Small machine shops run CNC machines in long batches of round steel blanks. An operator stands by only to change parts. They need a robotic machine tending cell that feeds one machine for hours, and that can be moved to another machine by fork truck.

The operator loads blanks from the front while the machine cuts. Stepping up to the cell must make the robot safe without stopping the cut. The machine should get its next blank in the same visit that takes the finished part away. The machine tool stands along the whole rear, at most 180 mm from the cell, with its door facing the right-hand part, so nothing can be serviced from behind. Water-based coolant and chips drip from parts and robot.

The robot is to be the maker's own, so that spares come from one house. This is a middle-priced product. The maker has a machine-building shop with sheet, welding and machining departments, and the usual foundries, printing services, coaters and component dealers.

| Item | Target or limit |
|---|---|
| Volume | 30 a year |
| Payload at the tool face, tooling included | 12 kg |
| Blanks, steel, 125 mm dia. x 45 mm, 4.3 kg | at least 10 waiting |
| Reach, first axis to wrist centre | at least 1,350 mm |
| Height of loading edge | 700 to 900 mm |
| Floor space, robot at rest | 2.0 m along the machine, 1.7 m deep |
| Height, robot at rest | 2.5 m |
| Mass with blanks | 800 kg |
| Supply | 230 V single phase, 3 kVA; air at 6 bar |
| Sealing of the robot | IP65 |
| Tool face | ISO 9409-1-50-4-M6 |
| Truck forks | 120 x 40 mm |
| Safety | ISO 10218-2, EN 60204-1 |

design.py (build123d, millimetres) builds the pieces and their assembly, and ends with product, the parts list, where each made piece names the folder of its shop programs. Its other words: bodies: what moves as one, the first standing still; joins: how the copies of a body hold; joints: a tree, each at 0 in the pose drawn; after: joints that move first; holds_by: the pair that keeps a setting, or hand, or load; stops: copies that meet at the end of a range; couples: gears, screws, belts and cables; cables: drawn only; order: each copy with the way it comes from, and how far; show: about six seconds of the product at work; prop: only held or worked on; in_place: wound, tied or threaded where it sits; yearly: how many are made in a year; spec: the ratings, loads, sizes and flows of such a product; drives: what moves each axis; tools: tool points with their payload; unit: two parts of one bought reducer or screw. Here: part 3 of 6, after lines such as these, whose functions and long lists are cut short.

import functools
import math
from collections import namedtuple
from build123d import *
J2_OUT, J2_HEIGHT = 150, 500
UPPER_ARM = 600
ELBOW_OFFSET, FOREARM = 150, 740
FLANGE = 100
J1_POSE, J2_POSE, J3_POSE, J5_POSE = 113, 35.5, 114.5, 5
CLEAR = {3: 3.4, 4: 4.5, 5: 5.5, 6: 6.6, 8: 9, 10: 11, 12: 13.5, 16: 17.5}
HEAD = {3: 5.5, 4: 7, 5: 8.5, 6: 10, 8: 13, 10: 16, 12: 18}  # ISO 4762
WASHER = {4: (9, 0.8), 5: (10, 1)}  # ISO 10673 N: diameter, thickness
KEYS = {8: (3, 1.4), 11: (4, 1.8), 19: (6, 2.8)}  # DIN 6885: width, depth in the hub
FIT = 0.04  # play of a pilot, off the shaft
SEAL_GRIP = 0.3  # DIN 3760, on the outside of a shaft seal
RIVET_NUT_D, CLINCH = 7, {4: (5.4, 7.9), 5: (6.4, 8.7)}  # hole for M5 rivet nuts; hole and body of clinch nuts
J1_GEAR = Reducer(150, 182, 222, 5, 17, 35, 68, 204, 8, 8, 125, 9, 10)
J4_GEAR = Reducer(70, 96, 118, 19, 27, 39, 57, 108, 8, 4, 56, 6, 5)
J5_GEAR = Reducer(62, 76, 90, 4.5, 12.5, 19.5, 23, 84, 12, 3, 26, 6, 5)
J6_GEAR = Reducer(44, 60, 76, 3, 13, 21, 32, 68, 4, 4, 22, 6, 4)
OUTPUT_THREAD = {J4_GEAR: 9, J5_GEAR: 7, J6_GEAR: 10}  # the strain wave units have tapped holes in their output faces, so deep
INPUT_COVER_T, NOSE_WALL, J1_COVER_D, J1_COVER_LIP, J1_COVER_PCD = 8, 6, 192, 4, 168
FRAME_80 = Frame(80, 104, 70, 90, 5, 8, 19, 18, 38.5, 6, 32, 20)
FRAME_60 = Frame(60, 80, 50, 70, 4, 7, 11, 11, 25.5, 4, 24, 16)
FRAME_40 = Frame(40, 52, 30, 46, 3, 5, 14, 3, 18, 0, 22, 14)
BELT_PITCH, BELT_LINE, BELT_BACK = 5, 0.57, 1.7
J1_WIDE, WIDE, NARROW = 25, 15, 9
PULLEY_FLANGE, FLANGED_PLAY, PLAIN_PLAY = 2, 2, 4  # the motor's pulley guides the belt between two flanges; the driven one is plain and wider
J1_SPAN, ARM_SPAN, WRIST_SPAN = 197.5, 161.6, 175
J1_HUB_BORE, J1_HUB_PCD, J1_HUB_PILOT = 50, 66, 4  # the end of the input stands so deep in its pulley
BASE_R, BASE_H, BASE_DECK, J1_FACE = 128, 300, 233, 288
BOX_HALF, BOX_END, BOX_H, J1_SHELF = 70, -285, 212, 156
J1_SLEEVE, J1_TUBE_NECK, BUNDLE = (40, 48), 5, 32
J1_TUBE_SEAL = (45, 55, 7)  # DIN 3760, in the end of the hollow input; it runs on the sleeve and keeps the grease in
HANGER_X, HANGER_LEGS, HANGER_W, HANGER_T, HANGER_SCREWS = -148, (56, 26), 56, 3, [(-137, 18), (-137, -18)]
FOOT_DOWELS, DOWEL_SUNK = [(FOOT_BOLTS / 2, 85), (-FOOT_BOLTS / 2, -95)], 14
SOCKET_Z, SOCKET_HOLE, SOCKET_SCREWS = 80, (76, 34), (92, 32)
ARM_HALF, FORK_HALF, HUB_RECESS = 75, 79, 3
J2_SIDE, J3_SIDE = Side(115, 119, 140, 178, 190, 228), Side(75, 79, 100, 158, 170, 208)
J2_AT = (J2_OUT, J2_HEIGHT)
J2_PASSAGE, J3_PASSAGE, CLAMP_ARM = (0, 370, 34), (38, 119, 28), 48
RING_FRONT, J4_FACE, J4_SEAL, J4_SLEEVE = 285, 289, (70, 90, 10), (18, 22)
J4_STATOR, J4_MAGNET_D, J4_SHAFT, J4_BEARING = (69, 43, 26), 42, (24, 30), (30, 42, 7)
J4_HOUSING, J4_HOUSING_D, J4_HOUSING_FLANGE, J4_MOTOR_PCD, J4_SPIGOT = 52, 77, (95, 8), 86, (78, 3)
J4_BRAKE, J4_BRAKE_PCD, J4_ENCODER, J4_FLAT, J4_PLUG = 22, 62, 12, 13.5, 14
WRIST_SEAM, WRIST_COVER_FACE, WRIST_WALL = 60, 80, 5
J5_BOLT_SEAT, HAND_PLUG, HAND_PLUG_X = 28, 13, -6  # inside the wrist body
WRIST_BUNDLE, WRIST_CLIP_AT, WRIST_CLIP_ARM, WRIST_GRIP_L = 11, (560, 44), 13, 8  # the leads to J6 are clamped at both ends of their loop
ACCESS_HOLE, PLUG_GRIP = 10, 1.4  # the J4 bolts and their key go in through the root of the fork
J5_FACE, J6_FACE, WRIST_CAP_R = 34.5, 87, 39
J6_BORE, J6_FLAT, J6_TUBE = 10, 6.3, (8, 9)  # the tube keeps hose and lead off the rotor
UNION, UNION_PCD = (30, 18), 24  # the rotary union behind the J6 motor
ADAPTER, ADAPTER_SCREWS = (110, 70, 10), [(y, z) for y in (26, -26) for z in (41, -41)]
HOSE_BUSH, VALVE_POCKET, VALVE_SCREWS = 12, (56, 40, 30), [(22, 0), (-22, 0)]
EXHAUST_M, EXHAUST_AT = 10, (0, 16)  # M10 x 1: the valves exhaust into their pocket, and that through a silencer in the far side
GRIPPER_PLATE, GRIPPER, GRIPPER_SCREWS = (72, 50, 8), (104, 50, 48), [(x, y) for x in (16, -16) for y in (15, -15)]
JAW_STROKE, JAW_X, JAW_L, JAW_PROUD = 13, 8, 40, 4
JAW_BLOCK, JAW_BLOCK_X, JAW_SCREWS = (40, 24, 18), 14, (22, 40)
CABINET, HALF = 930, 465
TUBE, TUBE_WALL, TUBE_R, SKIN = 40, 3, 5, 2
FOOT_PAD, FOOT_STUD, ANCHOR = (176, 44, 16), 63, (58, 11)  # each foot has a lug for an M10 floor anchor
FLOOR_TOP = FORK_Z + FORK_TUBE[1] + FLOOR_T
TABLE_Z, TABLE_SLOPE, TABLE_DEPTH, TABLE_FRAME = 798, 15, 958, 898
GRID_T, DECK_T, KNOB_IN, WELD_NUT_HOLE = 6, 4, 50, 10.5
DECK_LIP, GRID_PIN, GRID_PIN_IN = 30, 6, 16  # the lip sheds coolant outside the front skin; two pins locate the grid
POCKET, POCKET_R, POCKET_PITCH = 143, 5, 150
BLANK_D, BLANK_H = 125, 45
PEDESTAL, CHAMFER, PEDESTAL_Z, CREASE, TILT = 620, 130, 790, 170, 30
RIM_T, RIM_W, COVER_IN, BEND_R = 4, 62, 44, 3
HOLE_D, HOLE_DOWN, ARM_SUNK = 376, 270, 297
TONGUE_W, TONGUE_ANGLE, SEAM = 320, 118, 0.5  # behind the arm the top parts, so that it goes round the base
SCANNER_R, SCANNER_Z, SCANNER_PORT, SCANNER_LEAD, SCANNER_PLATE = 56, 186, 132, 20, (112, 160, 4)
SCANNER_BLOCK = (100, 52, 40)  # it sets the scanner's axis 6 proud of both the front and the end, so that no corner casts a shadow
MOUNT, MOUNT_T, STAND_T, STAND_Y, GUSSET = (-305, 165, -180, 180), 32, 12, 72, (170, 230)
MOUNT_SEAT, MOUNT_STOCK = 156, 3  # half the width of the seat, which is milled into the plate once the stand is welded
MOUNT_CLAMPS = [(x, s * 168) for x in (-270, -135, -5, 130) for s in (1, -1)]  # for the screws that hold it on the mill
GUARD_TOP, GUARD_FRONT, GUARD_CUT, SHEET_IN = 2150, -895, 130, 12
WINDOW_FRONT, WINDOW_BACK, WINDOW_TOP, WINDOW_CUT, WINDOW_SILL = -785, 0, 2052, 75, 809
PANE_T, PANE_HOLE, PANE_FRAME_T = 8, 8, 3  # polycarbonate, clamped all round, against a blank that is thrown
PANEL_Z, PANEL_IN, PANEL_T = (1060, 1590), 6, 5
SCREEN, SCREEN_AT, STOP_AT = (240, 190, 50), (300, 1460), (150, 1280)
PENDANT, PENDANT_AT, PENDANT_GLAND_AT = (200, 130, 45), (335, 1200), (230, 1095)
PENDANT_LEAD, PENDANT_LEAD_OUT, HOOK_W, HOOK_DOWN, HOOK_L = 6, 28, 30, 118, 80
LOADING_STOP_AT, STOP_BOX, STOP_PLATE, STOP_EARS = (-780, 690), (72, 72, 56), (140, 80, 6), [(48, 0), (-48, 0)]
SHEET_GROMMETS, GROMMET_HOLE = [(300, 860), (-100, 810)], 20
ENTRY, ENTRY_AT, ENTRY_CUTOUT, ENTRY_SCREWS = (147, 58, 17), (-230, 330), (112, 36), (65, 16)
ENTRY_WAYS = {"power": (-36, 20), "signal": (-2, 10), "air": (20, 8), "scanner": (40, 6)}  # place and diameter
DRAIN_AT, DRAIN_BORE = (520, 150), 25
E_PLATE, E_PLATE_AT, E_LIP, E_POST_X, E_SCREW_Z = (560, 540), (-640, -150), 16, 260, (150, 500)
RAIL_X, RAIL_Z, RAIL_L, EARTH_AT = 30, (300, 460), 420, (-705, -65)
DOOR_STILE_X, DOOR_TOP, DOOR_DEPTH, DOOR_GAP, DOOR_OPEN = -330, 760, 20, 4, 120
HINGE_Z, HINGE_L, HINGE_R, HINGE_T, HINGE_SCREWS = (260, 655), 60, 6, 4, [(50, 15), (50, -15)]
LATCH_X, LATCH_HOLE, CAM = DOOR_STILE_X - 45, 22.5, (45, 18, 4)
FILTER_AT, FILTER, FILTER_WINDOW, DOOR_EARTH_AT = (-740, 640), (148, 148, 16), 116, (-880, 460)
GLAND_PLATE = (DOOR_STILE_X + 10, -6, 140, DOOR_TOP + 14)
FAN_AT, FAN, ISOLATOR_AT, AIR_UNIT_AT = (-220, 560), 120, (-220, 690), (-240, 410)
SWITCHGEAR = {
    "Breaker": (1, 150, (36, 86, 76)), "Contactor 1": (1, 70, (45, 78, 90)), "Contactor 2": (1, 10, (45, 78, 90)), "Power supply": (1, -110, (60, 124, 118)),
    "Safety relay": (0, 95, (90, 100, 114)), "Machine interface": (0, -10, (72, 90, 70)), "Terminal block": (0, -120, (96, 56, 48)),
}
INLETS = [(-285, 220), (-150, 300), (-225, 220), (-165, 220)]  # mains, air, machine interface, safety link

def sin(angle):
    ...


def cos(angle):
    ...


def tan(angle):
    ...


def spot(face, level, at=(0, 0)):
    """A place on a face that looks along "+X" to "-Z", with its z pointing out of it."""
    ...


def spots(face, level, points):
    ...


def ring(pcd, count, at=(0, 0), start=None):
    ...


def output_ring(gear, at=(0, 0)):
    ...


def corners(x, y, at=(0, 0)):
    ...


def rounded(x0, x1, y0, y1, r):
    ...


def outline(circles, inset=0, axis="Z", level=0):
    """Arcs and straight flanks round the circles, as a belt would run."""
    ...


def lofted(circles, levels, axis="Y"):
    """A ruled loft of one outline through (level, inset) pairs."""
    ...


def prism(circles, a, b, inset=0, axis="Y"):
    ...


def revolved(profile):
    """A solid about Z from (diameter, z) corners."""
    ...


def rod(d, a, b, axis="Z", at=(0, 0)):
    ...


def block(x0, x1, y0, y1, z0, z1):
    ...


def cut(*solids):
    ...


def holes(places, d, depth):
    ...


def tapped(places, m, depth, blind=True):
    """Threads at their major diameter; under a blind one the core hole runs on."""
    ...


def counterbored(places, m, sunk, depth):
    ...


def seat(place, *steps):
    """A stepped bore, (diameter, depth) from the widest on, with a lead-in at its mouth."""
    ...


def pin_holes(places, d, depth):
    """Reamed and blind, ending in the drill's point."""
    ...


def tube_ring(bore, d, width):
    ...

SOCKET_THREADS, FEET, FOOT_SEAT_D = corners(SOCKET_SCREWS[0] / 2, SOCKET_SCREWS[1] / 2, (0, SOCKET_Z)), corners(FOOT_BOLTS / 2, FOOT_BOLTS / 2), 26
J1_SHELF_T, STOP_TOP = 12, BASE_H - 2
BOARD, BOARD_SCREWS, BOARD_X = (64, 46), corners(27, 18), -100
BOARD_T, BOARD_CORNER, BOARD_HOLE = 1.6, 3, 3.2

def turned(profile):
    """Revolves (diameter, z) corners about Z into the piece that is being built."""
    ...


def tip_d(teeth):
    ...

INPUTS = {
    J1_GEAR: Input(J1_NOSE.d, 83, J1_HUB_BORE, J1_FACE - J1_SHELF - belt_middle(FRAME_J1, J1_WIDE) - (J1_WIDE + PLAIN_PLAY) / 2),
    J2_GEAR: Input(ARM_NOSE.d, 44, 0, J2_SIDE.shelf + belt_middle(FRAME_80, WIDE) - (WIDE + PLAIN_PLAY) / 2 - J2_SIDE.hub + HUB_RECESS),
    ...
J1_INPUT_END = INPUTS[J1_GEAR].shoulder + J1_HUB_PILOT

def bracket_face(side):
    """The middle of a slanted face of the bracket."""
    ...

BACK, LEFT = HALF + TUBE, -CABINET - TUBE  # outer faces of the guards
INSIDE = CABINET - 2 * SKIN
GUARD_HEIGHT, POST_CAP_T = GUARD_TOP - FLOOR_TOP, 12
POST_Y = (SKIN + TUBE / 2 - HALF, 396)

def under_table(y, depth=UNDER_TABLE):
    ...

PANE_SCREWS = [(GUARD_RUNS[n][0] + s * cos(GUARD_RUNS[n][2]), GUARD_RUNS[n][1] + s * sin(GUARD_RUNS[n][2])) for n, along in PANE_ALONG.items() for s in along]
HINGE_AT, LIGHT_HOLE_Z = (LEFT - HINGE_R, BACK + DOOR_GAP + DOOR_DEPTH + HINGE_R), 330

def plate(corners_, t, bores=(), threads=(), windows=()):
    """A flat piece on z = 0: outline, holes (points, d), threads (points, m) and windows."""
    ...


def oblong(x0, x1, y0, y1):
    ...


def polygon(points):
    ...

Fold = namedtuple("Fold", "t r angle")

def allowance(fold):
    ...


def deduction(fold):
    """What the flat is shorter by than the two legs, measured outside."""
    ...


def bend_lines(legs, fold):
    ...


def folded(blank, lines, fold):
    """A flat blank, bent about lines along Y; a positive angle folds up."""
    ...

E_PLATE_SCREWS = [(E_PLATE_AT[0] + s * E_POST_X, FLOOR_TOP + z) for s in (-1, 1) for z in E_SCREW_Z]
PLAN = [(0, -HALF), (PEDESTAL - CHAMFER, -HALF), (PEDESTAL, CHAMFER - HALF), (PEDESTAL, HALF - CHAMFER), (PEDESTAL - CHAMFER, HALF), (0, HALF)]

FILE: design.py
def make_foot_pad():
    length, width, t = FOOT_PAD
    return plate(oblong(-length / 2, length / 2, -width / 2, width / 2), t, threads=[([(0, 0)], 16)])


def make_front_skin():
    return plate(oblong(SKIN - CABINET, -SHEET_IN, FLOOR_TOP, TABLE_Z - 22), SKIN)


ENTRY_HOLES = corners(*ENTRY_SCREWS, ENTRY_AT)


def make_side_skin():
    shape = [(-HALF, FLOOR_TOP), (HALF, FLOOR_TOP), (HALF, under_table(HALF, GRID_T)), (-HALF, under_table(-HALF, GRID_T))]
    return plate(shape, SKIN, [(ENTRY_HOLES, CLEAR[5])], windows=[polygon(corners(ENTRY_CUTOUT[0] / 2, ENTRY_CUTOUT[1] / 2, ENTRY_AT))])


def make_back_sheet():
    """Under the table it reaches the side skin, to close the cabinet."""
    left, top, step = SKIN - CABINET, GUARD_TOP - SHEET_IN, under_table(HALF, GRID_T)
    return plate([(left, FLOOR_TOP), (-SKIN, FLOOR_TOP), (-SKIN, step), (-SHEET_IN, step), (-SHEET_IN, top), (left, top)], SKIN)


def window_outline(grow):
    front, top, cut_ = WINDOW_FRONT - grow, WINDOW_TOP + grow, WINDOW_CUT + grow * (1 - tan(22.5))
    sill = [(y, WINDOW_SILL + (y - WINDOW_FRONT) * tan(TABLE_SLOPE) - grow / cos(TABLE_SLOPE)) for y in (front, WINDOW_BACK + grow)]
    return [*sill, (WINDOW_BACK + grow, top), (front + cut_, top), (front, top - cut_)]


def make_window_sheet():
    front, top, cut_ = GUARD_FRONT + SHEET_IN, GUARD_TOP - SHEET_IN, GUARD_CUT - SHEET_IN * (1 - tan(22.5))
    shape = [(HALF, FLOOR_TOP), (HALF, top), (front + cut_, top), (front, top - cut_), (front, FLOOR_TOP + cut_ + SHEET_IN), (front + cut_ + SHEET_IN, FLOOR_TOP)]
    doorway = rounded(POST_Y[0] + TUBE / 2, POST_Y[1] - TUBE / 2, FLOOR_TOP + TUBE, DOOR_TOP - TUBE / 2, 3)
    return plate(shape, SKIN, [(SHEET_GROMMETS, GROMMET_HOLE)], windows=[polygon(window_outline(SHEET_IN - 2)), outline(doorway)])


def make_pane():
    """The holes leave room for the pane to grow."""
    return plate(window_outline(TUBE - 6), PANE_T, [(PANE_SCREWS, PANE_HOLE)])


def make_pane_frame():
    return plate(window_outline(TUBE - 6), PANE_FRAME_T, [(PANE_SCREWS, CLEAR[5])], windows=[polygon(window_outline(0))])


def make_post_cap():
    return plate(oblong(-TUBE / 2, TUBE / 2, -TUBE / 2, TUBE / 2), POST_CAP_T, threads=[([(0, 0)], 12)])


HOLSTER_EARS = [(s * (PENDANT[0] / 2 + 13), PENDANT[1] / 2 - 20) for s in (1, -1)]
PANEL_SCREWS = [*corners(SCREEN[0] / 2 + 10, 75, SCREEN_AT), *[(at[0] + y, at[1] - z) for at, ears in ((STOP_AT, STOP_EARS), (PENDANT_AT, HOLSTER_EARS)) for y, z in ears]]


def make_panel_plate():
    return plate(oblong(WINDOW_BACK + TUBE, HALF, *PANEL_Z), PANEL_T, [([SCREEN_AT, STOP_AT, PENDANT_GLAND_AT], 20.5)], [(PANEL_SCREWS, 5)])


def make_stop_plate():
    length, width, t = STOP_PLATE
    return plate(oblong(-length / 2, length / 2, -width / 2, width / 2), t, threads=[(STOP_EARS, 5)])


FAN_SCREWS, ISOLATOR_SCREWS = corners(52.5, 52.5, FAN_AT), corners(30, 30, ISOLATOR_AT)
AIR_UNIT_SCREWS = [(AIR_UNIT_AT[0] + s * 30, AIR_UNIT_AT[1]) for s in (1, -1)]


def make_gland_plate():
    x, z = FAN_AT
    vents = [outline(rounded(x - w / 2, x + w / 2, z + 12 * k - 3.5, z + 12 * k + 3.5, 3)) for k, w in enumerate((50, 80, 96, 104, 108, 104, 96, 80, 50), -4)]
    return plate(oblong(*GLAND_PLATE), SKIN, [(FAN_SCREWS + ISOLATOR_SCREWS + AIR_UNIT_SCREWS, CLEAR[4]), ([ISOLATOR_AT], 46), ([AIR_UNIT_AT], 12), (INLETS, 20.5)], windows=vents)


DOOR, DOOR_FACE = (LEFT + TUBE / 2, DOOR_STILE_X, FLOOR_TOP + TUBE / 2, DOOR_TOP), BACK + DOOR_GAP + DOOR_DEPTH
DOOR_FOLD = Fold(SKIN, BEND_R, 90)
DOOR_FLAT = [edge + s * (BEND_R + SKIN) for edge, s in zip(DOOR, (1, -1, 1, -1))]  # between its four bends
DOOR_WING = allowance(DOOR_FOLD) + DOOR_DEPTH - BEND_R - SKIN
DOOR_SCREWS, LATCHES_AT = [(HINGE_AT[0] + s, z + dz) for z in HINGE_Z for s, dz in HINGE_SCREWS], [(LATCH_X, z) for z in HINGE_Z]
FILTER_EARS = corners(FILTER[0] / 2 - 8, FILTER[1] / 2 - 8)
FILTER_SCREWS = [(FILTER_AT[0] + x, FILTER_AT[1] + z) for x, z in FILTER_EARS]


def door_sheet(shape):
    (x, z), half = FILTER_AT, FILTER_WINDOW / 2
    bores = [(DOOR_SCREWS, CLINCH[5][0]), (LATCHES_AT, LATCH_HOLE), ([DOOR_EARTH_AT], CLEAR[5]), (FILTER_SCREWS, CLEAR[4])]
    return plate(shape, SKIN, bores, windows=[outline(rounded(x - half, x + half, z - half, z + half, 5))])


def door_blank():
    (x0, x1, z0, z1), w = DOOR_FLAT, DOOR_WING
    return door_sheet([(x0, z0), (x0, z0 - w), (x1, z0 - w), (x1, z0), (x1 + w, z0), (x1 + w, z1), (x1, z1), (x1, z1 + w), (x0, z1 + w), (x0, z1), (x0 - w, z1), (x0 - w, z0)])


def make_door():
    """A tray; z = 0 is its outer face."""
    # Its corners are filled with sealant, which is not drawn
    x0, x1, z0, z1 = DOOR_FLAT
    with BuildPart() as tray:
        add(door_sheet(oblong(*DOOR_FLAT)))
        for angle, (reach, length) in zip(range(0, 360, 90), [(x1 - x0, z1 - z0), (z1 - z0, x1 - x0)] * 2):
            flange = folded(block(-1, DOOR_WING, -length / 2, length / 2, 0, SKIN), [allowance(DOOR_FOLD) / 2], DOOR_FOLD)
            add(Pos((x0 + x1) / 2, (z0 + z1) / 2) * Rot(0, 0, angle) * Pos(reach / 2, 0) * flange)
    return tray.part


# On the table x counts from its middle, y up the slope from its front edge.
KNOBS = [(s * (INSIDE / 2 - KNOB_IN), y) for s in (1, -1) for y in (KNOB_IN, TABLE_DEPTH - KNOB_IN)]
GRID_PINS = [(s * (INSIDE / 2 - KNOB_IN - GRID_PIN_IN), KNOB_IN) for s in (1, -1)]
POCKETS = [(POCKET_PITCH * i, TABLE_DEPTH / 2 + POCKET_PITCH * j) for j in range(-2, 3) for i in range(-2, 3) if (i + j) % 2 == 0]
BLANKS = [(x, y - (POCKET - BLANK_D) / math.sqrt(2)) for x, y in POCKETS]
DECK_FOLD = Fold(DECK_T, DECK_T, TABLE_SLOPE - 90)
DECK_LEGS = [TABLE_DEPTH + (DECK_T + GRID_T * sin(TABLE_SLOPE)) / cos(TABLE_SLOPE), DECK_LIP]
DECK_LINES = bend_lines(DECK_LEGS, DECK_FOLD)
DECK_KNOBS, DECK_PINS = [[(TABLE_DEPTH - y, x) for x, y in points] for points in (KNOBS, GRID_PINS)]


def deck_blank():
    """x runs from the rear edge down to the lip."""
    return plate(oblong(0, sum(DECK_LEGS) - deduction(DECK_FOLD), -INSIDE / 2, INSIDE / 2), DECK_T, [(DECK_KNOBS, WELD_NUT_HOLE), (DECK_PINS, GRID_PIN)])


def make_deck():
    return folded(deck_blank(), DECK_LINES, DECK_FOLD)

def make_grid_plate():
    with BuildPart() as grid:
        with BuildSketch():
            with Locations((0, TABLE_DEPTH / 2)):
                RectangleRounded(INSIDE, TABLE_DEPTH, 3)
            with Locations(*POCKETS):
                RectangleRounded(POCKET, POCKET, POCKET_R, rotation=45, mode=Mode.SUBTRACT)
            with Locations(*KNOBS):
                Circle(CLEAR[8] / 2, mode=Mode.SUBTRACT)
            with Locations(GRID_PINS[0]):
                Circle(GRID_PIN / 2 + 0.15, mode=Mode.SUBTRACT)
            with Locations(GRID_PINS[1]):
                SlotCenterToCenter(2, GRID_PIN + 0.3, mode=Mode.SUBTRACT)
        extrude(amount=GRID_T)
    return grid.part


# ================================================================ pedestal
WALL_FOLD, RIM_FOLD, COVER_FOLD = Fold(SKIN, BEND_R, -45), Fold(RIM_T, RIM_T, -TILT), Fold(SKIN, 2 * RIM_T, -TILT)
E_FOLD = Fold(SKIN, BEND_R, 90)
WALL_LEGS = [math.dist(a, b) for a, b in zip(PLAN, PLAN[1:])]
WALL_LINES = bend_lines(WALL_LEGS, WALL_FOLD)
SLOPE_LENGTH = (PEDESTAL - CREASE) / cos(TILT)
SCANNER_SCREWS = corners(36, 16, (0, SCANNER_PORT))


def under_rim(x):
    return min(PEDESTAL_Z - RIM_T, PEDESTAL_Z - RIM_T / cos(TILT) - (x - CREASE) * tan(TILT)) - FLOOR_TOP


def pedestal_wall_blank():
    total, half = sum(WALL_LEGS) - len(WALL_LINES) * deduction(WALL_FOLD), allowance(WALL_FOLD) / 2
    high, low = under_rim(PEDESTAL - CHAMFER + 2), under_rim(PEDESTAL)
    top = [(0, under_rim(0)), (CREASE - 3, under_rim(0)), (CREASE + 2, under_rim(CREASE + 2)), (WALL_LINES[0] - half, high), (WALL_LINES[0] + half, high), (WALL_LINES[1] - half, low)]
    middle, lift = (WALL_LINES[0] + WALL_LINES[1]) / 2, SCANNER_Z - FLOOR_TOP
    bores = [([(middle + x, lift + z) for x, z in SCANNER_SCREWS], CLEAR[5]), ([(middle, lift + SCANNER_PORT)], SCANNER_LEAD)]
    return plate([(0, 0), (total, 0), *[(total - x, y) for x, y in top], *top[::-1]], SKIN, bores)


def make_pedestal_wall():
    return folded(pedestal_wall_blank(), WALL_LINES, WALL_FOLD)


def top_outline(inset, crease, fold):
    """Half the pedestal's top, laid flat and drawn in by inset; crease is the length of its level part."""
    start, run = crease - deduction(fold), CHAMFER / cos(TILT)
    slant = math.degrees(math.atan2(CHAMFER, run))
    return [(inset, HALF - inset), (start + SLOPE_LENGTH - run - inset * tan(slant / 2), HALF - inset), (start + SLOPE_LENGTH - inset, HALF - CHAMFER - inset * tan(45 - slant / 2))]


def both_sides(half):
    return [(x, -y) for x, y in half] + half[::-1]


COVER_CREASE, SCREW_IN = CREASE + SKIN * tan(TILT / 2), (COVER_IN + RIM_W) / 2
COVER_SCREWS_LEVEL = [(SCREW_IN, 40), (SCREW_IN, HALF - SCREW_IN)]
COVER_SCREWS_SLOPE = [(60, HALF - SCREW_IN), (340, HALF - SCREW_IN), (SLOPE_LENGTH - SCREW_IN, 290), (SLOPE_LENGTH - SCREW_IN, 110)]
RIM_LINE, COVER_LINE = CREASE - deduction(RIM_FOLD) / 2, COVER_CREASE - deduction(COVER_FOLD) / 2
COVER_START = 2 * COVER_CREASE - CREASE  # the slope of the cover begins this far along, outside


def rim_blank():
    screws = COVER_SCREWS_LEVEL + [(CREASE - deduction(RIM_FOLD) + s, y) for s, y in COVER_SCREWS_SLOPE]
    return plate(both_sides(top_outline(0, CREASE, RIM_FOLD)), RIM_T, threads=[(both_sides(screws), 4)], windows=[polygon(both_sides(top_outline(RIM_W, CREASE, RIM_FOLD)))])


def make_rim():
    return folded(rim_blank(), [RIM_LINE], RIM_FOLD)


SLOPE_AT = COVER_START - deduction(COVER_FOLD)  # where the slope begins in the flat


def cover_blank():
    screws = both_sides(COVER_SCREWS_LEVEL + [(SLOPE_AT + s, y) for s, y in COVER_SCREWS_SLOPE])
    return plate(both_sides(top_outline(COVER_IN, COVER_START, COVER_FOLD)), SKIN, [(screws, CLEAR[4]), ([(SLOPE_AT + HOLE_DOWN, 0)], HOLE_D)])


def tongue(width):
    return Pos(SLOPE_AT + HOLE_DOWN, 0) * Rot(0, 0, TONGUE_ANGLE) * block(0, 2 * HALF, -width / 2, width / 2, 0, SKIN)


def make_front_cover():
    """The sloping part of the top, lying flat."""
    with BuildPart() as sheet:
        add(cover_blank())
        cut(block(0, SLOPE_AT + 2, -HALF, HALF, 0, SKIN), tongue(TONGUE_W + 2 * SEAM))
    return sheet.part


def rear_cover_blank():
    """The level part of the top, with a tongue that reaches down to the arm."""
    start, end = (COVER_LINE + s * (allowance(COVER_FOLD) / 2 + 0.1) for s in (-1, 1))
    root = ((start - SLOPE_AT - HOLE_DOWN) * sin(TONGUE_ANGLE) + TONGUE_W / 2) / cos(TONGUE_ANGLE)
    with BuildPart() as sheet:
        add(cover_blank())
        with BuildPart(mode=Mode.SUBTRACT):
            add(block(start, 2 * HALF, -HALF, HALF, 0, SKIN))
            cut(tongue(TONGUE_W))
        cut(block(start, end, 0, root, 0, SKIN))  # bend relief
    return sheet.part


def make_rear_cover():
    return folded(rear_cover_blank(), [COVER_LINE], COVER_FOLD)


def make_scanner_plate():
    width, height, t = SCANNER_PLATE
    return plate(oblong(-width / 2, width / 2, 0, height), t, [(SCANNER_SCREWS, CLEAR[5]), ([(0, SCANNER_PORT)], SCANNER_LEAD)])


def make_scanner_block():
    width, height, t = SCANNER_BLOCK
    return plate(oblong(-width / 2, width / 2, SCANNER_PORT - height / 2, SCANNER_PORT + height / 2), t, [(SCANNER_SCREWS, CLEAR[5]), ([(0, SCANNER_PORT)], SCANNER_LEAD)])


E_LINES, E_BOTTOM = bend_lines([E_PLATE[1], E_LIP], E_FOLD), FLOOR_TOP + 10
RAIL_SCREWS = [(E_PLATE_AT[0] + RAIL_X + s * (RAIL_L / 2 - 10), FLOOR_TOP + z) for z in RAIL_Z for s in (1, -1)]


def electrical_blank():
    """x runs up the plate to its lip."""
    bores = [([(z - E_BOTTOM, x - E_PLATE_AT[0]) for x, z in points], d) for points, d in ((E_PLATE_SCREWS, CLEAR[6]), (RAIL_SCREWS, CLINCH[4][0]))]
    return plate(oblong(0, E_PLATE[1] + E_LIP - deduction(E_FOLD), -E_PLATE[0] / 2, E_PLATE[0] / 2), SKIN, bores)


def make_electrical_plate():
    return folded(electrical_blank(), E_LINES, E_FOLD)


# The stand under the arm
ARM_X = CREASE + HOLE_DOWN * cos(TILT) - ARM_SUNK * sin(TILT)
ARM_Z = PEDESTAL_Z - HOLE_DOWN * sin(TILT) - ARM_SUNK * cos(TILT)


def make_mounting_plate():
    with BuildPart() as mount:
        add(block(*MOUNT, -MOUNT_T, MOUNT_STOCK))
        cut(block(*MOUNT[:2], -MOUNT_SEAT, MOUNT_SEAT, 0, MOUNT_STOCK))
        tapped(spots("+Z", 0, FEET), 12, MOUNT_T, blind=False)
        pin_holes(spots("+Z", 0, FOOT_DOWELS), 8, DOWEL_SUNK)
        holes(spots("+Z", MOUNT_STOCK, MOUNT_CLAMPS), CLEAR[6], MOUNT_T + MOUNT_STOCK)
    return mount.part


def make_stand_cheek():
    high, low = [(ARM_X + s * cos(TILT) - MOUNT_T * sin(TILT), ARM_Z - s * sin(TILT) - MOUNT_T * cos(TILT)) for s in (-145, 145)]
    return plate([(high[0] - 90, FLOOR_TOP), (low[0] + 150, FLOOR_TOP), (low[0] + 150, FLOOR_TOP + 30), low, high, (high[0] - 90, FLOOR_TOP + 30)], STAND_T)


def make_stand_gusset():
    width, height = GUSSET
    return plate([(15, 0), (width, 0), (width, 20), (20, height), (0, height), (0, 15)], STAND_T)


HANGER_FOLD = Fold(HANGER_T, HANGER_T, 90)
HANGER_LINES, HANGER_DROP = bend_lines(HANGER_LEGS, HANGER_FOLD), J1_SHELF - J1_SHELF_T - SOCKET_Z - CLAMP_ARM
HANGER_THREAD = spot("+X", HANGER_LEGS[0], (0, HANGER_DROP))


def harness_bracket_blank():
    return plate(oblong(0, sum(HANGER_LEGS) - deduction(HANGER_FOLD), -HANGER_W / 2, HANGER_W / 2), HANGER_T, [([(x - HANGER_X, y) for x, y in HANGER_SCREWS], CLEAR[5])])


def make_harness_bracket():
    with BuildPart() as angle:
        add(folded(harness_bracket_blank(), HANGER_LINES, HANGER_FOLD))
        tapped([HANGER_THREAD], 4, HANGER_T, blind=False)
    return angle.part


def make_valve_board():
    with BuildPart() as board:
        with BuildSketch():
            RectangleRounded(*BOARD, BOARD_CORNER)
            with Locations(*BOARD_SCREWS):
                Circle(BOARD_HOLE / 2, mode=Mode.SUBTRACT)
        extrude(amount=BOARD_T)
    return board.part


# ================================================================ bought parts
@functools.cache
def screw(m, length):
    """ISO 4762"""
    with BuildPart() as part:
        turned([(0, -length), (0.78 * m, -length), (m, 0.11 * m - length), (m, 0), (HEAD[m], 0), (HEAD[m], 0.9 * m), (0.9 * HEAD[m], m), (0, m)])
        with BuildSketch(Plane.XY.offset(m)):
            RegularPolygon(0.4 * m, 6, major_radius=False)
        extrude(amount=-0.55 * m, mode=Mode.SUBTRACT)
    return part.part


@functools.cache
def washer_screw(m, length):
    """ISO 10644; its captive washer bridges a slot, and bears on z = 0."""
    d, t = WASHER[m]
    with BuildPart() as part:
        with BuildSketch():
            Circle(d / 2)
        extrude(amount=t)
        with Locations((0, 0, t)):
            add(screw(m, length))
    return part.part


@functools.cache
def button(m, length):
    """ISO 7380"""
    d, h = {4: 7.6, 5: 9.5, 6: 10.5}[m], 0.55 * m
    with BuildPart() as part:
        turned([(0, -length), (0.78 * m, -length), (m, 0.11 * m - length), (m, 0), (d, 0), (d, 0.15 * h), (0.9 * d, 0.4 * h), (0.68 * d, 0.78 * h), (0.41 * d, h), (0, h)])
        with BuildSketch(Plane.XY.offset(h)):
            RegularPolygon(0.3 * m, 6, major_radius=False)
        extrude(amount=-0.6 * h, mode=Mode.SUBTRACT)
    return part.part


@functools.cache
def tapping_screw():
    return revolved([(0, -9.5), (0.6, -9.5), (2.9, -7.2), (2.9, 0), (5.5, 0), (5.5, 1.4), (3.6, 2.4), (0, 2.4)])


def dowel(d, length):
    return revolved([(0, 0), (d - 1.2, 0), (d, 0.6), (d, length - 0.6), (d - 1.2, length), (0, length)])


def diamond_pin(d, length, sunk):
    """Its shank is pressed in; above the plate it is relieved, so that it locates only along Y."""
    return dowel(d, length) + rod(d + 0.02, 1, sunk) - [block(s * d / 4, s * d, -d, d, sunk, length) for s in (1, -1)]


def nut(m, across, height):
    with BuildPart() as part:
        with BuildSketch():
            RegularPolygon(across / 2, 6, major_radius=False)
            Circle(m / 2, mode=Mode.SUBTRACT)
        extrude(amount=height)
    return part.part


def rivet_nut():
    """M5, flush with the wall at z = 0."""
    # The bulge that forms behind the wall is left off
    return revolved([(5.4, 0), (RIVET_NUT_D, 0), (RIVET_NUT_D, -10), (RIVET_NUT_D - 1, -10.5), (5, -10.5), (5, -4), (5.4, -4)])


def weld_nut():
    """Its pilot centres it in the deck."""
    return block(-7, 7, -7, 7, 0, 16) + rod(WELD_NUT_HOLE - FIT, -1, 0) - rod(8, -1, 13)


def clinch_nut(m):
    hole, body = CLINCH[m]
    return revolved([(m, -0.9), (hole, -0.9), (hole, 0), (body, 0), (body, 2), (m, 2)])


def entry_frame():
    """With its gasket, and a slit rubber insert round each lead."""
    with BuildPart() as frame:
        add(cased(ENTRY, 5))
        holes(spots("+Z", ENTRY[2], corners(*ENTRY_SCREWS)), CLEAR[5], ENTRY[2])
        for at, d in ENTRY_WAYS.values():
            holes([spot("+Z", ENTRY[2], (at, 0))], d, ENTRY[2])
    return frame.part


def drain_spigot():
    """For a hose back to the machine tool's coolant tank."""
    d = DRAIN_BORE + 7
    return revolved([(DRAIN_BORE, 0), (d + 4, 0), (d + 4, 8), (d, 8), (d, 28), (d + 2, 30), (d - 2, 38), (DRAIN_BORE, 38)])


def bearing_inner(bore, d, width):
    land, race = bore + 0.36 * (d - bore), bore + 0.22 * (d - bore)
    return revolved([(bore, 0), (land, 0), (land, 0.25 * width), (race, 0.4 * width), (race, 0.6 * width), (land, 0.75 * width), (land, width), (bore, width)])


def bearing_outer(bore, d, width):
    """The outer ring with its seals and row of balls."""
    land, race, rim = bore + 0.36 * (d - bore) + 0.1, bore + 0.22 * (d - bore) + 0.1, bore + 0.66 * (d - bore)
    return revolved([(d, 0), (d, width), (rim, width), (rim, width - 0.4), (land, width - 0.4), (land, 0.75 * width), (race, 0.6 * width), (race, 0.4 * width), (land, 0.25 * width), (land, 0.4), (rim, 0.4), (rim, 0)])


def lip_seal(bore, d, width):
    wall = 0.3 * (d - bore)
    return revolved([(d + SEAL_GRIP, 0), (d + SEAL_GRIP, width), (bore + 1, width), (bore - 0.3, 0.35 * width), (bore + wall, 0.2 * width), (bore + wall, 0.7 * width), (d - wall, 0.7 * width), (d - wall, 0)])


def belt(driver, driven, span, width):
    wheels = [(0, 0, tip_d(driver) / 2), (span, 0, tip_d(driven) / 2)]
    return prism(wheels, 0.2, width - 0.2, -BELT_BACK, "Z") - prism(wheels, 0, width, -0.02, "Z")


REAR_THREADS = {J1_GEAR: (ring(J1_COVER_PCD, 6, start=0), 5), J4_GEAR: (ring(J4_MOTOR_PCD, 4), 4), J6_GEAR: (ring(FRAME_40.pcd, 4), 3)}


def race_span(gear):
    return gear.case_from + 2, gear.length - {J4_GEAR: 6, J6_GEAR: 13}.get(gear, 3)


def reducer_case(gear):
    (a, b), bore, pilot = race_span(gear), gear.out_d + 0.1, gear.pilot_d - FIT
    back = {J4_GEAR: [(J4_SPIGOT[0], gear.length), (J4_SPIGOT[0], gear.length - J4_SPIGOT[1]), (bore, gear.length - J4_SPIGOT[1])],
            J6_GEAR: [(30.05, gear.length), (30.05, b + 3), (bore, b + 3)]}.get(gear, [(bore, gear.length)])
    with BuildPart() as case:
        turned([(bore, gear.case_from), (pilot - 1, gear.case_from), (pilot, gear.case_from + 0.5), (pilot, gear.flange_from), (gear.flange_d, gear.flange_from), (gear.flange_d, gear.flange_to), (pilot, gear.flange_to),
                (pilot, gear.length - 0.5), (pilot - 1, gear.length), *back, (bore, b + 0.05), (bore + 4, b + 0.05), (bore + 4, a - 0.05), (bore, a - 0.05)])
        holes(spots("+Z", gear.flange_to, ring(gear.case_pcd, gear.case_n)), CLEAR[gear.case_m], gear.flange_to - gear.flange_from)
        if gear in REAR_THREADS:
            points, m = REAR_THREADS[gear]
            holes(spots("+Z", gear.length, points), m, 9.5)
    return case.part


def input_span(gear):
    """Where the input begins, and its collar."""
    return {J5_GEAR: (9, 12, 18), J6_GEAR: (11.5, 13, 18)}.get(gear, (4, 0.3 * gear.length, 0.65 * gear.length))


def reducer_output(gear):
    (a, b), shaft, (start, c0, c1) = race_span(gear), INPUTS[gear], input_span(gear)
    d, end, way = gear.out_d - FIT, b + 2.5, {J1_GEAR: J1_SLEEVE[1], J4_GEAR: J4_SLEEVE[1], J6_GEAR: J6_TUBE[1] + FIT}.get(gear, 0)
    inner = [(shaft.d + 0.1, end), (shaft.d + 0.1, c1 + 0.05), (shaft.collar_d + 0.1, c1 + 0.05), (shaft.collar_d + 0.1, c0 - 0.05), (shaft.d + 0.1, c0 - 0.05), (shaft.d + 0.1, start - 0.5), (way, start - 0.5), (way, 0)]
    with BuildPart() as carrier:
        turned([(d - 1, 0), (d, 0.5), (d, a), (d + 4, a), (d + 4, b), (d, b), (d, end), *inner])
        bolts = output_ring(gear)
        if gear in OUTPUT_THREAD:
            holes(spots("-Z", 0, bolts), gear.out_m, OUTPUT_THREAD[gear])
        else:
            counterbored(spots("+Z", gear.length, bolts), gear.out_m, bolt_sink(gear), gear.length)
    return carrier.part


def bolt_sink(gear):
    return gear.out_m + 1


def keyed_end(d, shoulder, end, m):
    """A shaft's end for a pulley, with its key and the thread for the end screw."""
    key_w, key_depth = KEYS[d]
    add(rod(d - 0.02, shoulder, end))
    add(block(0, d / 2 + key_depth - 0.2, 0.02 - key_w / 2, key_w / 2 - 0.02, shoulder + 1, end))
    holes([spot("+Z", end)], m, 3 * m)


def flatted_bore(d, flat, a, b):
    return rod(d, a, b) - block(flat, d, -d, d, a, b)


def reducer_input(gear):
    shaft, (start, c0, c1) = INPUTS[gear], input_span(gear)
    d = shaft.d - 0.02
    with BuildPart() as part:
        turned([(shaft.bore, start), (d, start), (d, c0), (shaft.collar_d, c0), (shaft.collar_d, c1), (d, c1), (d, shaft.shoulder), (shaft.bore, shaft.shoulder)])
        if gear is J1_GEAR:
            add(Pos(0, 0, shaft.shoulder) * tube_ring(shaft.bore, d, J1_HUB_PILOT))
            seat(spot("+Z", J1_INPUT_END), (J1_TUBE_SEAL[1], J1_TUBE_SEAL[2] + 1))
            holes(spots("+Z", J1_INPUT_END, ring(J1_HUB_PCD, 4)), 4, 13)
        elif gear is J4_GEAR:
            cut(flatted_bore(J4_SHAFT[1] + 0.02, J4_FLAT + 0.03, gear.length - J4_PLUG - 0.5, gear.length))
        elif gear is J6_GEAR:
            cut(flatted_bore(FRAME_40.shaft_d + 0.02, J6_FLAT, gear.length - FRAME_40.reach - 0.5, gear.length))
        else:
            frame, width = (FRAME_60, NARROW) if gear is J5_GEAR else (FRAME_80, WIDE)
            keyed_end(frame.shaft_d, shaft.shoulder, shaft.shoulder + width + PLAIN_PLAY - 0.5, frame.end_m)
    return part.part


# Servo motors: z = 0 is the flange's face, the shaft points up.
def motor_section(frame, notched):
    with BuildSketch() as section:
        Rectangle(frame.side, frame.side)
        Circle(frame.corner_d / 2, mode=Mode.INTERSECT)
        if notched:
            inner = frame.pcd / 2 * cos(45) - HEAD[frame.m] / 2 - 0.8
            with Locations(*corners(inner + 15, inner + 15)):
                RectangleRounded(30, 30, 3, mode=Mode.SUBTRACT)
    return section.sketch


def rotor_sizes(frame, length):
    """The journal, the magnets' diameter, and the end of the stator's housing."""
    return frame.shaft_d + 5, 0.55 * frame.side, frame.brake + frame.encoder - length


PLUG_H, PLUG_L = 3.4, 10


def motor_plug(frame, wide, z):
    """A keyed plug in its socket, on the motor's side."""
    x, half = -frame.side / 2, 0.16 * frame.side
    return block(x - PLUG_H, x, -half, wide * half, z, z + PLUG_L) - block(x - PLUG_H, x - PLUG_H + 1, -half, 1.5 - half, z, z + PLUG_L)


def motor_stator(frame, length):
    journal, magnets, end = rotor_sizes(frame, length)
    with BuildPart() as stator:
        extrude(motor_section(frame, False), amount=-frame.flange)
        extrude(motor_section(frame, True), amount=end)
        add(rod(frame.pilot_d, 0, 2.5))
        add(motor_plug(frame, 1, end + 2))
        cut(revolved([(0, 3), (journal + 0.1, 3), (journal + 0.1, -9.95), (magnets + 1, -9.95), (magnets + 1, end + 5.95), (journal + 0.1, end + 5.95), (journal + 0.1, end), (0, end)]))
        holes(spots("+Z", 0, ring(frame.pcd, 4)), CLEAR[frame.m], frame.flange)
    return stator.part


@functools.cache
def motor_brake(frame):
    with BuildPart() as brake:
        extrude(motor_section(frame, True), amount=-frame.brake)
        if frame is not FRAME_40:  # the small motor has one plug for all
            add(motor_plug(frame, 0, 2 - frame.brake))
        cut(rod(frame.shaft_d + 6, 0, -frame.brake), rod(0.6 * frame.side + 1, -5, -10))
    return brake.part


@functools.cache
def motor_encoder(frame):
    d, bore = 0.85 * frame.side, J6_TUBE[1] + 0.2 if frame is FRAME_40 else 0
    with BuildPart() as encoder:
        turned([(frame.shaft_d + 6, 0), (d, 0), (d, 3 - frame.encoder), (d - 6, -frame.encoder), (bore, -frame.encoder), (bore, -9), (frame.shaft_d + 6, -9)])
        if bore:
            holes(spots("-Z", -frame.encoder, ring(UNION_PCD, 2)), 3, 9)
        else:
            add(block(-frame.side / 2, -0.35 * frame.side, -6, 6, -PLUG_L - 1, -1))  # its plug
    return encoder.part


def motor_rotor(frame, length):
    journal, magnets, end = rotor_sizes(frame, length)
    disc, tail, bore = 0.6 * frame.side, end - frame.brake - 8, J6_BORE if frame is FRAME_40 else 0
    with BuildPart() as rotor:
        turned([(bore, frame.shoulder), (journal, frame.shoulder), (journal, -10), (magnets, -10), (magnets, end + 6), (journal, end + 6), (journal, end - 5.5), (disc, end - 5.5), (disc, end - 9.5), (journal, end - 9.5), (journal, tail), (bore, tail)])
        if bore:
            add(flatted_bore(frame.shaft_d - 0.02, J6_FLAT - 0.03, frame.shoulder, frame.reach) - rod(bore, 0, frame.reach))
        else:
            keyed_end(frame.shaft_d, frame.shoulder, frame.reach, frame.end_m)
    return rotor.part


def union_case():
    """Its ports look forward, along the motor's side."""
    d, length = UNION
    with BuildPart() as case:
        turned([(14.1, 0), (d, 0), (d, length), (0, length), (0, length - 2), (14.1, length - 2), (14.1, 8.05), (18.1, 8.05), (18.1, 3.95), (14.1, 3.95)])
        add(block(-26, -12, -6, 6, 3, length))
        holes(spots("+Z", length, ring(UNION_PCD, 2)), CLEAR[3], length)
    return case.part


def union_rotor():
    return revolved([(J6_TUBE[1] + FIT, 0.5), (14, 0.5), (14, 4), (18, 4), (18, 8), (14, 8), (14, 15), (0, 15), (0, 8), (J6_TUBE[1] + FIT, 8)])


def j4_stator():
    """The stack, and its end turns."""
    d, bore, length = J4_STATOR
    return revolved([(bore, 0), (bore + 3, 0), (bore + 3, -5), (d - 7, -5), (d - 7, 0), (d - 0.05, 0), (d - 0.05, length), (d - 7, length), (d - 7, length + 6), (bore + 3, length + 6), (bore + 3, length), (bore, length)])


def j4_brake():
    with BuildPart() as brake:
        turned([(39, 0), (72, 0), (72, J4_BRAKE), (36.2, J4_BRAKE), (36.2, 12.5), (52, 12.5), (52, 7.5), (39, 7.5)])
        holes(spots("+Z", J4_BRAKE, ring(J4_BRAKE_PCD, 4)), CLEAR[3], J4_BRAKE)
    return brake.part


def j4_brake_hub():
    bore = J4_SHAFT[1] + 0.04
    return revolved([(bore, 0), (34, 0), (34, 8), (51, 8), (51, 12), (36, 12), (36, J4_BRAKE + 8), (bore, J4_BRAKE + 8)])


def j4_encoder():
    return revolved([(36.2, 0), (54, 0), (54, J4_ENCODER), (31, J4_ENCODER), (31, 8.5), (36.2, 8.5)])


JAW_TOP = GRIPPER[2] + JAW_PROUD


def jaw_way(grow, a, b):
    """The T of a base jaw from a to b."""
    top = GRIPPER[2]
    return block(a, b, -7 - grow, 7 + grow, top - 12, top + JAW_PROUD) + block(a, b, -10 - grow, 10 + grow, top - 13 - grow, top - 7 + grow)


def gripper_body():
    length, width, height = GRIPPER
    with BuildPart() as body:
        with BuildSketch(Plane.XZ):
            Polygon((-36, 0), (36, 0), (36, 14), (length / 2, 20), (length / 2, height), (-length / 2, height), (-length / 2, 20), (-36, 14), align=None)
        extrude(amount=width / 2, both=True)
        cut(jaw_way(0.05, -length, length), *[Rot(0, 0, a) * block(-20, 20 + JAW_STROKE, 0, 5.1, height - 19.1, height - 12) for a in (0, 180)])
        cut(*[block(-length, length, s * (width / 2 - 1.5), s * width, z, z + 3) for s in (1, -1) for z in (23, 36)])  # slots for the jaw switches
        counterbored(spots("+Z", height, GRIPPER_SCREWS), 4, 30, height)
        holes([spot("-Z", 0)], 10, 8)
    return body.part


def gripper_jaw():
    height = GRIPPER[2]
    with BuildPart() as jaw:
        add(jaw_way(0, JAW_X, JAW_X + JAW_L))
        add(block(-20, 20, 0.5, 5, height - 19, height - 13.5))
        add(block(JAW_X, 20, 0.5, 5, height - 14, height - 12))
        holes(spots("+Z", JAW_TOP, [(x, 0) for x in JAW_SCREWS]), 5, 12)
    return jaw.part


def cased(size, r=3, ears=(), ear_d=5.5, ear_t=3, threads=()):
    """A plain unit on z = 0, with lugs for its screws or threads in its underside."""
    with BuildPart() as unit:
        with BuildSketch():
            RectangleRounded(size[0], size[1], r)
        extrude(amount=size[2])
        chamfer(unit.edges().group_by(Axis.Z)[-1], min(r, 3) / 2)
        if ears:
            with BuildSketch():
                with Locations(*ears):
                    RectangleRounded(34, 18, 3)
            extrude(amount=ear_t)
            holes(spots("+Z", ear_t, ears), ear_d, ear_t)
        for points, m in threads:
            holes(spots("-Z", 0, points), m, 10)
    return unit.part


def valve_block():
    return cased((36, 22, 22), 2) + (block(-26, 26, -5, 5, 0, 2) - [rod(CLEAR[3], 0, 2, "Z", p) for p in VALVE_SCREWS])


def silencer():
    """A porous cap on a hollow stud."""
    with BuildPart() as part:
        add(nut(6.5, 13, 4))
        turned([(6.5, -5), (EXHAUST_M, -5), (EXHAUST_M, 0), (11, 0), (11, 4), (9, 13), (0, 13), (0, 11), (6.5, 11)])
    return part.part


def stud_fitting(m, length, d, height, bore):
    """A socket, gland or fitting that bears on z = 0, its thread pointing down."""
    return revolved([(bore, -length), (m - 1, -length), (m, 0.5 - length), (m, 0), (d, 0), (d, 4), (0.75 * d, 4), (0.75 * d, height - 1), (0.75 * d - 2, height), (bore, height)])


def grommet(wall):
    """For a wall from z = 0 down."""
    d = GROMMET_HOLE
    return revolved([(14, 2.5), (d + 3, 2.5), (d + 5, 0), (d, 0), (d, -wall), (d + 1.5, -wall), (d - 2, -wall - 2.5), (14, -wall - 2.5)])


def access_plug():
    d = ACCESS_HOLE + PLUG_GRIP
    return revolved([(0, 1.5), (d + 3, 1.5), (d + 4, 0), (d, 0), (d, -WRIST_WALL), (d - 2, -WRIST_WALL - 2), (0, -WRIST_WALL - 2)])


def wrist_clip():
    """The leads run along X beside its screw."""
    d, eye = WRIST_BUNDLE + 3, (-WRIST_CLIP_ARM, WRIST_BUNDLE / 2 + 1.5)
    with BuildPart() as clip:
        add([rod(d, -5, 5, "X", eye), block(-5, 5, 1 - WRIST_CLIP_ARM, 5, 0, 1.5)])
        cut(rod(WRIST_BUNDLE, -5, 5, "X", eye), rod(CLEAR[3], 0, 1.5))
    return clip.part


def hand_plug_part(a, b, inset=0):
    """Square, with one corner cut off as its key."""
    h = HAND_PLUG / 2 - inset
    return Solid.extrude(Face(Wire.make_polygon([(h, -h, a), (h, h, a), (2 - h, h, a), (-h, h - 2, a), (-h, -h, a)])), (0, 0, b - a))


def wrist_socket():
    """On the leads of the union; it lies on the J6 motor, under the bore of the trunnion."""
    return hand_plug_part(0, 6) - hand_plug_part(2, 6, 1)


def wrist_plug():
    return hand_plug_part(2, 6, 1.02) + hand_plug_part(6, 16)


def harness_clamp():
    with BuildPart() as clamp:
        add(rod(BUNDLE + 8, 0, 10))
        with BuildSketch():
            with Locations((0, CLAMP_ARM / 2)):
                SlotCenterToCenter(CLAMP_ARM, 14, rotation=90)
        extrude(amount=3)
        cut(rod(BUNDLE, 0, 10), rod(CLEAR[4], 0, 3, "Z", (0, CLAMP_ARM)))
    return clamp.part


def levelling_foot():
    reach, hole = ANCHOR
    foot = revolved([(0, 0), (66, 0), (66, 5), (60, 9), (24, 17), (16, 17), (16, FOOT_STUD - 1), (14, FOOT_STUD), (0, FOOT_STUD)])
    return foot + prism([(0, 0, 30), (0, reach, 14)], 0, 4, axis="Z") - rod(hole, 0, 4, "Z", (0, reach))


def billet():
    return rod(BLANK_D, 0, BLANK_H)


def star_knob():
    with BuildPart() as knob:
        turned([(0, -20), (7, -20), (8, -19.5), (8, 0), (20, 0), (20, 9), (44, 12), (44, 20), (36, 24), (0, 25)])
        cut(*[rod(14, 5, 26, "Z", p) for p in ring(52, 7)])
    return knob.part


def buffer(d, height, m):
    return revolved([(0, -8), (m, -8), (m, 0), (d, 0), (d, 0.55 * height), (0.64 * d, height), (0, height)])


def grease_plug():
    return revolved([(0, -6), (5, -6), (6, -5.5), (6, 0), (10, 0), (10, 2.5), (0, 2.5)]) - rod(3, 0.5, 2.5)


# The scanner hangs upside down; z counts up from its cap, y toward its back.
# It sees 270 degrees: along the whole loading side up to the window guard, and along the pedestal's end up to the machine tool.
# The machine tool stands along the rear, 180 or less behind the back guard, with its door behind the pedestal; nothing is worked or serviced from there
def scanner_housing():
    with BuildPart() as housing:
        with BuildSketch(Plane.XY.offset(98)):
            Circle(SCANNER_R)
            Rectangle(2 * SCANNER_R, SCANNER_R, align=(Align.CENTER, Align.MIN))
        extrude(amount=62)
        chamfer(housing.edges().group_by(Axis.Z)[-1], 4)
        cut(scanner_display())
        cut(*[block(x - 3, x + 3, -26, SCANNER_R - 8, 156, 160) for x in (-26, 8)], block(22, SCANNER_R, -6, SCANNER_R - 14, 142, 160))
        holes(spots("+Y", SCANNER_R, SCANNER_SCREWS), 5, 10)
    return housing.part


@functools.cache
def scanner_display():
    return (rod(2 * SCANNER_R, 110, 156) - rod(2 * SCANNER_R - 8, 110, 156)) & prism([(0, 142, 32), (0, 200, 31)], -70, 0)


def scanner_plug():
    return prism(rounded(22, SCANNER_R - 1, -6, SCANNER_R - 14, 4), 142, 162, axis="Z") - block(30, SCANNER_R - 9, 4, SCANNER_R - 24, 160, 162)


def scanner_optics():
    return revolved([(0, 14), (110, 14), (110, 24), (84, 34), (96, 78), (108, 82), (108, 98), (0, 98)])


def scanner_cap():
    return revolved([(0, 0), (100, 0), (110, 5), (110, 14), (0, 14)])


def light_base():
    return revolved([(7, -12), (12, -12), (12, 0), (40, 0), (54, 8), (54, 22), (7, 22)])


def light_lens():
    return rod(54, 22, 100)


def light_cap():
    return revolved([(0, 100), (54, 100), (54, 104), (48, 108), (0, 108)])


def din_rail():
    """EN 60715, 35 x 7.5"""
    with BuildPart() as rail:
        with BuildSketch(Plane.YZ):
            half = [(13.5, 0), (13.5, 6.5), (17.5, 6.5), (17.5, 7.5), (12.5, 7.5), (12.5, 1)]
            Polygon(*half, *[(-y, z) for y, z in half[::-1]], align=None)
        extrude(amount=RAIL_L / 2, both=True)
        holes(spots("+Z", 1, [(s * (RAIL_L / 2 - 10), 0) for s in (1, -1)]), CLEAR[4], 1)
    return rail.part


def rail_device(name):
    """Switchgear with its clip round the rail's lips, and terminals on its two shoulders."""
    width, height, depth = SWITCHGEAR[name][2]
    with BuildPart() as device:
        with BuildSketch(Plane.YZ):
            half = [(0, 7.5), (17.5, 7.5), (17.5, 6.5), (15, 6.5), (15, 3), (height / 2, 3), (height / 2, 0.7 * depth), (height / 4, 0.7 * depth), (height / 4, depth), (0, depth)]
            Polygon(*half, *[(-y, z) for y, z in half[-2:0:-1]], align=None)
        extrude(amount=width / 2, both=True)
    return device.part


def stop_button():
    return revolved([(0, 56), (28, 56), (28, 68), (40, 70), (40, 78), (26, 84), (0, 85)])


def reset_button():
    return rod(12, 56, 60, "Z", (24, -24))


def holster():
    """y points down."""
    w, h, t = PENDANT
    with BuildPart() as pocket:
        add([block(-w / 2 - 22, w / 2 + 22, h / 2 - 45, h / 2 + 3, 0, 3), block(-w / 2 - 4, w / 2 + 4, h / 2 - 45, h / 2 + 3, 0, t + 7)])
        cut(block(-w / 2 - 0.5, w / 2 + 0.5, 0, h / 2, 3, t + 4), block(-8, 8, 0, h, 15, t + 7))
        for top, z0, z1 in ((h / 2, 0, 6), (HOOK_DOWN, 0, HOOK_L), (HOOK_DOWN - 20, HOOK_L, HOOK_L + 4)):
            add(block(-HOOK_W / 2, HOOK_W / 2, top, HOOK_DOWN + 6, z0, z1))
        holes(spots("+Z", 3, HOLSTER_EARS), CLEAR[5], 3)
    return pocket.part

def pendant():
    """With its screen and its key switch."""
    t = PENDANT[2]
    return cased(PENDANT, 14) - block(-85, 45, -52, 30, t - 1, t) + rod(16, t, t + 6, "Z", (72, 0))


def pendant_stop():
    return Pos(72, -38, PENDANT[2]) * revolved([(0, 0), (20, 0), (20, 8), (30, 9), (30, 15), (20, 19), (0, 20)])


def hinge_frame():
    """About its pin; its leaf lies along -Y, and lugs stop the door at both ends."""
    r, half = HINGE_R, HINGE_L / 2
    with BuildPart() as leaf:
        add([block(r - HINGE_T, r, -60, -r - 0.3, -half, half), rod(5, -half, half)])
        for a, b in ((-half, -half / 2), (half / 2, half)):
            add([rod(2 * r, a, b), block(r - HINGE_T, r, -r - 1, 0, a, b), block(r - 1, 14, -r - HINGE_T, -r, a, b), Rot(0, 0, DOOR_OPEN) * block(0, 14, HINGE_T - r, 4, a, b)])
        holes(spots("-X", r - HINGE_T, [(-s, z) for s, z in HINGE_SCREWS]), CLEAR[5], HINGE_T)
    return leaf.part


def hinge_leaf():
    r, half, knuckle = HINGE_R, HINGE_L / 2, HINGE_L / 4 - 0.05
    with BuildPart() as leaf:
        add([block(r + 0.3, 62, -r, HINGE_T - r, -half, half), block(0, r + 1, -r, HINGE_T - r, -knuckle, knuckle), rod(2 * r, -knuckle, knuckle)])
        cut(rod(5.1, -half, half))
        holes(spots("+Y", HINGE_T - r, HINGE_SCREWS), CLEAR[5], HINGE_T)
    return leaf.part


def door_seal():
    """A channel on the door's edge with a bulb, drawn as far into the frame as it is squeezed."""
    edge, top = rounded(*DOOR, BEND_R + SKIN), DOOR_DEPTH + DOOR_GAP + 1.5
    channel = prism(edge, 0, DOOR_DEPTH, 0, "Z") - prism(edge, 0, DOOR_DEPTH, SKIN, "Z")
    return prism(edge, DOOR_DEPTH - 8, top, -2, "Z") - prism(edge, 0, top, SKIN + 2, "Z") - channel


LATCH_GRIP = DOOR_DEPTH + DOOR_GAP + TUBE  # the cam bears behind the stile


def latch_key(grow=0):
    return block(0, 10.5 + grow, -1.5, 1.5, 1 - grow / 6, 4 + grow / 6)


def latch_housing():
    with BuildPart() as housing:
        turned([(12.1, 4 - LATCH_GRIP), (21, 4 - LATCH_GRIP), (22, 4.5 - LATCH_GRIP), (22, 0), (28, 0), (28, 4), (25, 7), (12.1, 7), (12.1, 4.05), (16.1, 4.05), (16.1, 0.95), (12.1, 0.95)])
        cut(latch_key(0.3), Rot(0, 0, -90) * latch_key(0.3), rod(21.6, 0.95, 4.05) & block(0, 11, -11, 0, 0, 5))
    return housing.part


def latch_spindle():
    with BuildPart() as spindle:
        turned([(0, -LATCH_GRIP), (12, -LATCH_GRIP), (12, 1), (16, 1), (16, 4), (12, 4), (12, 7), (0, 7)])
        add([latch_key(), block(-4, 4, -4, 4, 0.5 - LATCH_GRIP - CAM[2], -LATCH_GRIP)])
        cut(block(-3, 3, -3, 3, 2, 7))
        holes([spot("-Z", 0.5 - LATCH_GRIP - CAM[2])], 6, 10)
    return spindle.part


def latch_cam():
    """Its edges are ramps, which draw the door onto its seal."""
    length, width, t = CAM
    with BuildPart() as cam:
        add(prism(rounded(-width / 2, length, -width / 2, width / 2, 6), -LATCH_GRIP - t, -LATCH_GRIP, axis="Z"))
        cut(block(-4.05, 4.05, -4.05, 4.05, -LATCH_GRIP - t, 0))
        with BuildSketch(Plane.YZ.offset(width * 0.75)):
            with Locations((0, -LATCH_GRIP)):
                Polygon((2, 0), (width / 2, -2.5), (width / 2, 0), align=None)
            mirror(about=Plane.YZ)
        extrude(amount=length, mode=Mode.SUBTRACT)
    return cam.part


def exit_filter():
    half = FILTER_WINDOW / 2 - 2
    return cased(FILTER, 6, threads=[(FILTER_EARS, 4)]) - [block(-half, half, 12 * k - 3, 12 * k + 3, 0, FILTER[2]) for k in range(-4, 5)]


def air_unit():
    with BuildPart() as unit:
        add(cased((42, 50, 56), 4, [(s * 30, 0) for s in (1, -1)], CLEAR[4]))
        add(Pos(0, 0, 36) * Rot(-90, 0, 0) * revolved([(0, -110), (24, -110), (36, -96), (36, 0), (28, 0), (28, 64), (0, 64)]))
    return unit.part


def base_socket():
    with BuildPart() as socket:
        add(block(-52, 52, -22, 22, 0, 4))
        add(prism(rounded(-41, 41, -20, 20, 5), 4, 22, axis="Z"))
        cut(prism(rounded(-36, 36, -15, 15, 4), 8, 22, axis="Z"))
        holes(spots("+Z", 4, corners(SOCKET_SCREWS[0] / 2, SOCKET_SCREWS[1] / 2)), CLEAR[4], 4)
    return socket.part


def base_plug():
    return prism(rounded(-35.9, 35.9, -14.9, 14.9, 4), 8, 22, axis="Z") + lofted(rounded(-41, 41, -20, 20, 8), [(22, 0), (56, 0), (66, 5)], "Z")


def fan():
    with BuildPart() as unit:
        add(cased((FAN, FAN, 38), 6, threads=[(corners(52.5, 52.5), 4)]))
        cut(rod(114, 0, 38))
        add([rod(46, 4, 38), *[Rot(0, 0, 360 * k / 7) * Pos(40, 0, 20) * Rot(40, 0, 0) * block(-19, 18, -14, 14, -0.8, 0.8) for k in range(7)]])
    return unit.part


def isolator():
    return cased((74, 74, 64), 4, threads=[(corners(30, 30), 4)]) + rod(44, -12, 0) + block(-20, 20, -6, 6, -30, -12)


# ================================================================ places
BASE = Pos(ARM_X, 0, ARM_Z) * Rot(0, TILT, 0) * Rot(0, 0, 90)
SHOULDER = BASE * Rot(0, 0, J1_POSE)
UPPER = SHOULDER * Pos(J2_OUT, 0, J2_HEIGHT) * Rot(0, J2_POSE, 0)
ELBOW = UPPER * Pos(0, 0, UPPER_ARM) * Rot(0, J3_POSE - 90, 0)
FORE = ELBOW * Pos(0, 0, ELBOW_OFFSET)
WRIST = FORE * Pos(FOREARM, 0, 0) * Rot(0, J5_POSE, 0)
TOOL = WRIST * spot("+X", FLANGE)
BRACKET = TOOL * Pos(0, 0, ADAPTER[2])
GRIPPERS = [BRACKET * bracket_face(side) * Pos(0, 0, GRIPPER_PLATE[2]) for side in (-1, 1)]
JAWS = [g * Rot(0, 0, a) for g in GRIPPERS for a in (0, 180)]

# The output face of each reducer, on the link that holds its case and on the link that it turns
J2_FACE, J3_FACE = J2_SIDE.hub - HUB_RECESS, J3_SIDE.hub - HUB_RECESS
J1_CASE, J1_OUTPUT = BASE * spot("-Z", J1_FACE), SHOULDER * spot("-Z", J1_FACE)
J2_CASE, J2_OUTPUT = SHOULDER * spot("+Y", J2_FACE, J2_AT), UPPER * spot("+Y", J2_FACE)
J3_CASE, J3_OUTPUT = ELBOW * spot("+Y", J3_FACE), UPPER * spot("+Y", J3_FACE, (0, UPPER_ARM))
J4_CASE = FORE * spot("-X", J4_FACE)
J5_CASE, J5_OUTPUT = FORE * spot("+Y", J5_FACE, (FOREARM, 0)), WRIST * spot("+Y", J5_FACE)
J6_CASE = WRIST * spot("-X", J6_FACE)
# The flange of each motor
M1 = BASE * spot("+Z", J1_SHELF, (-J1_SPAN, 0))
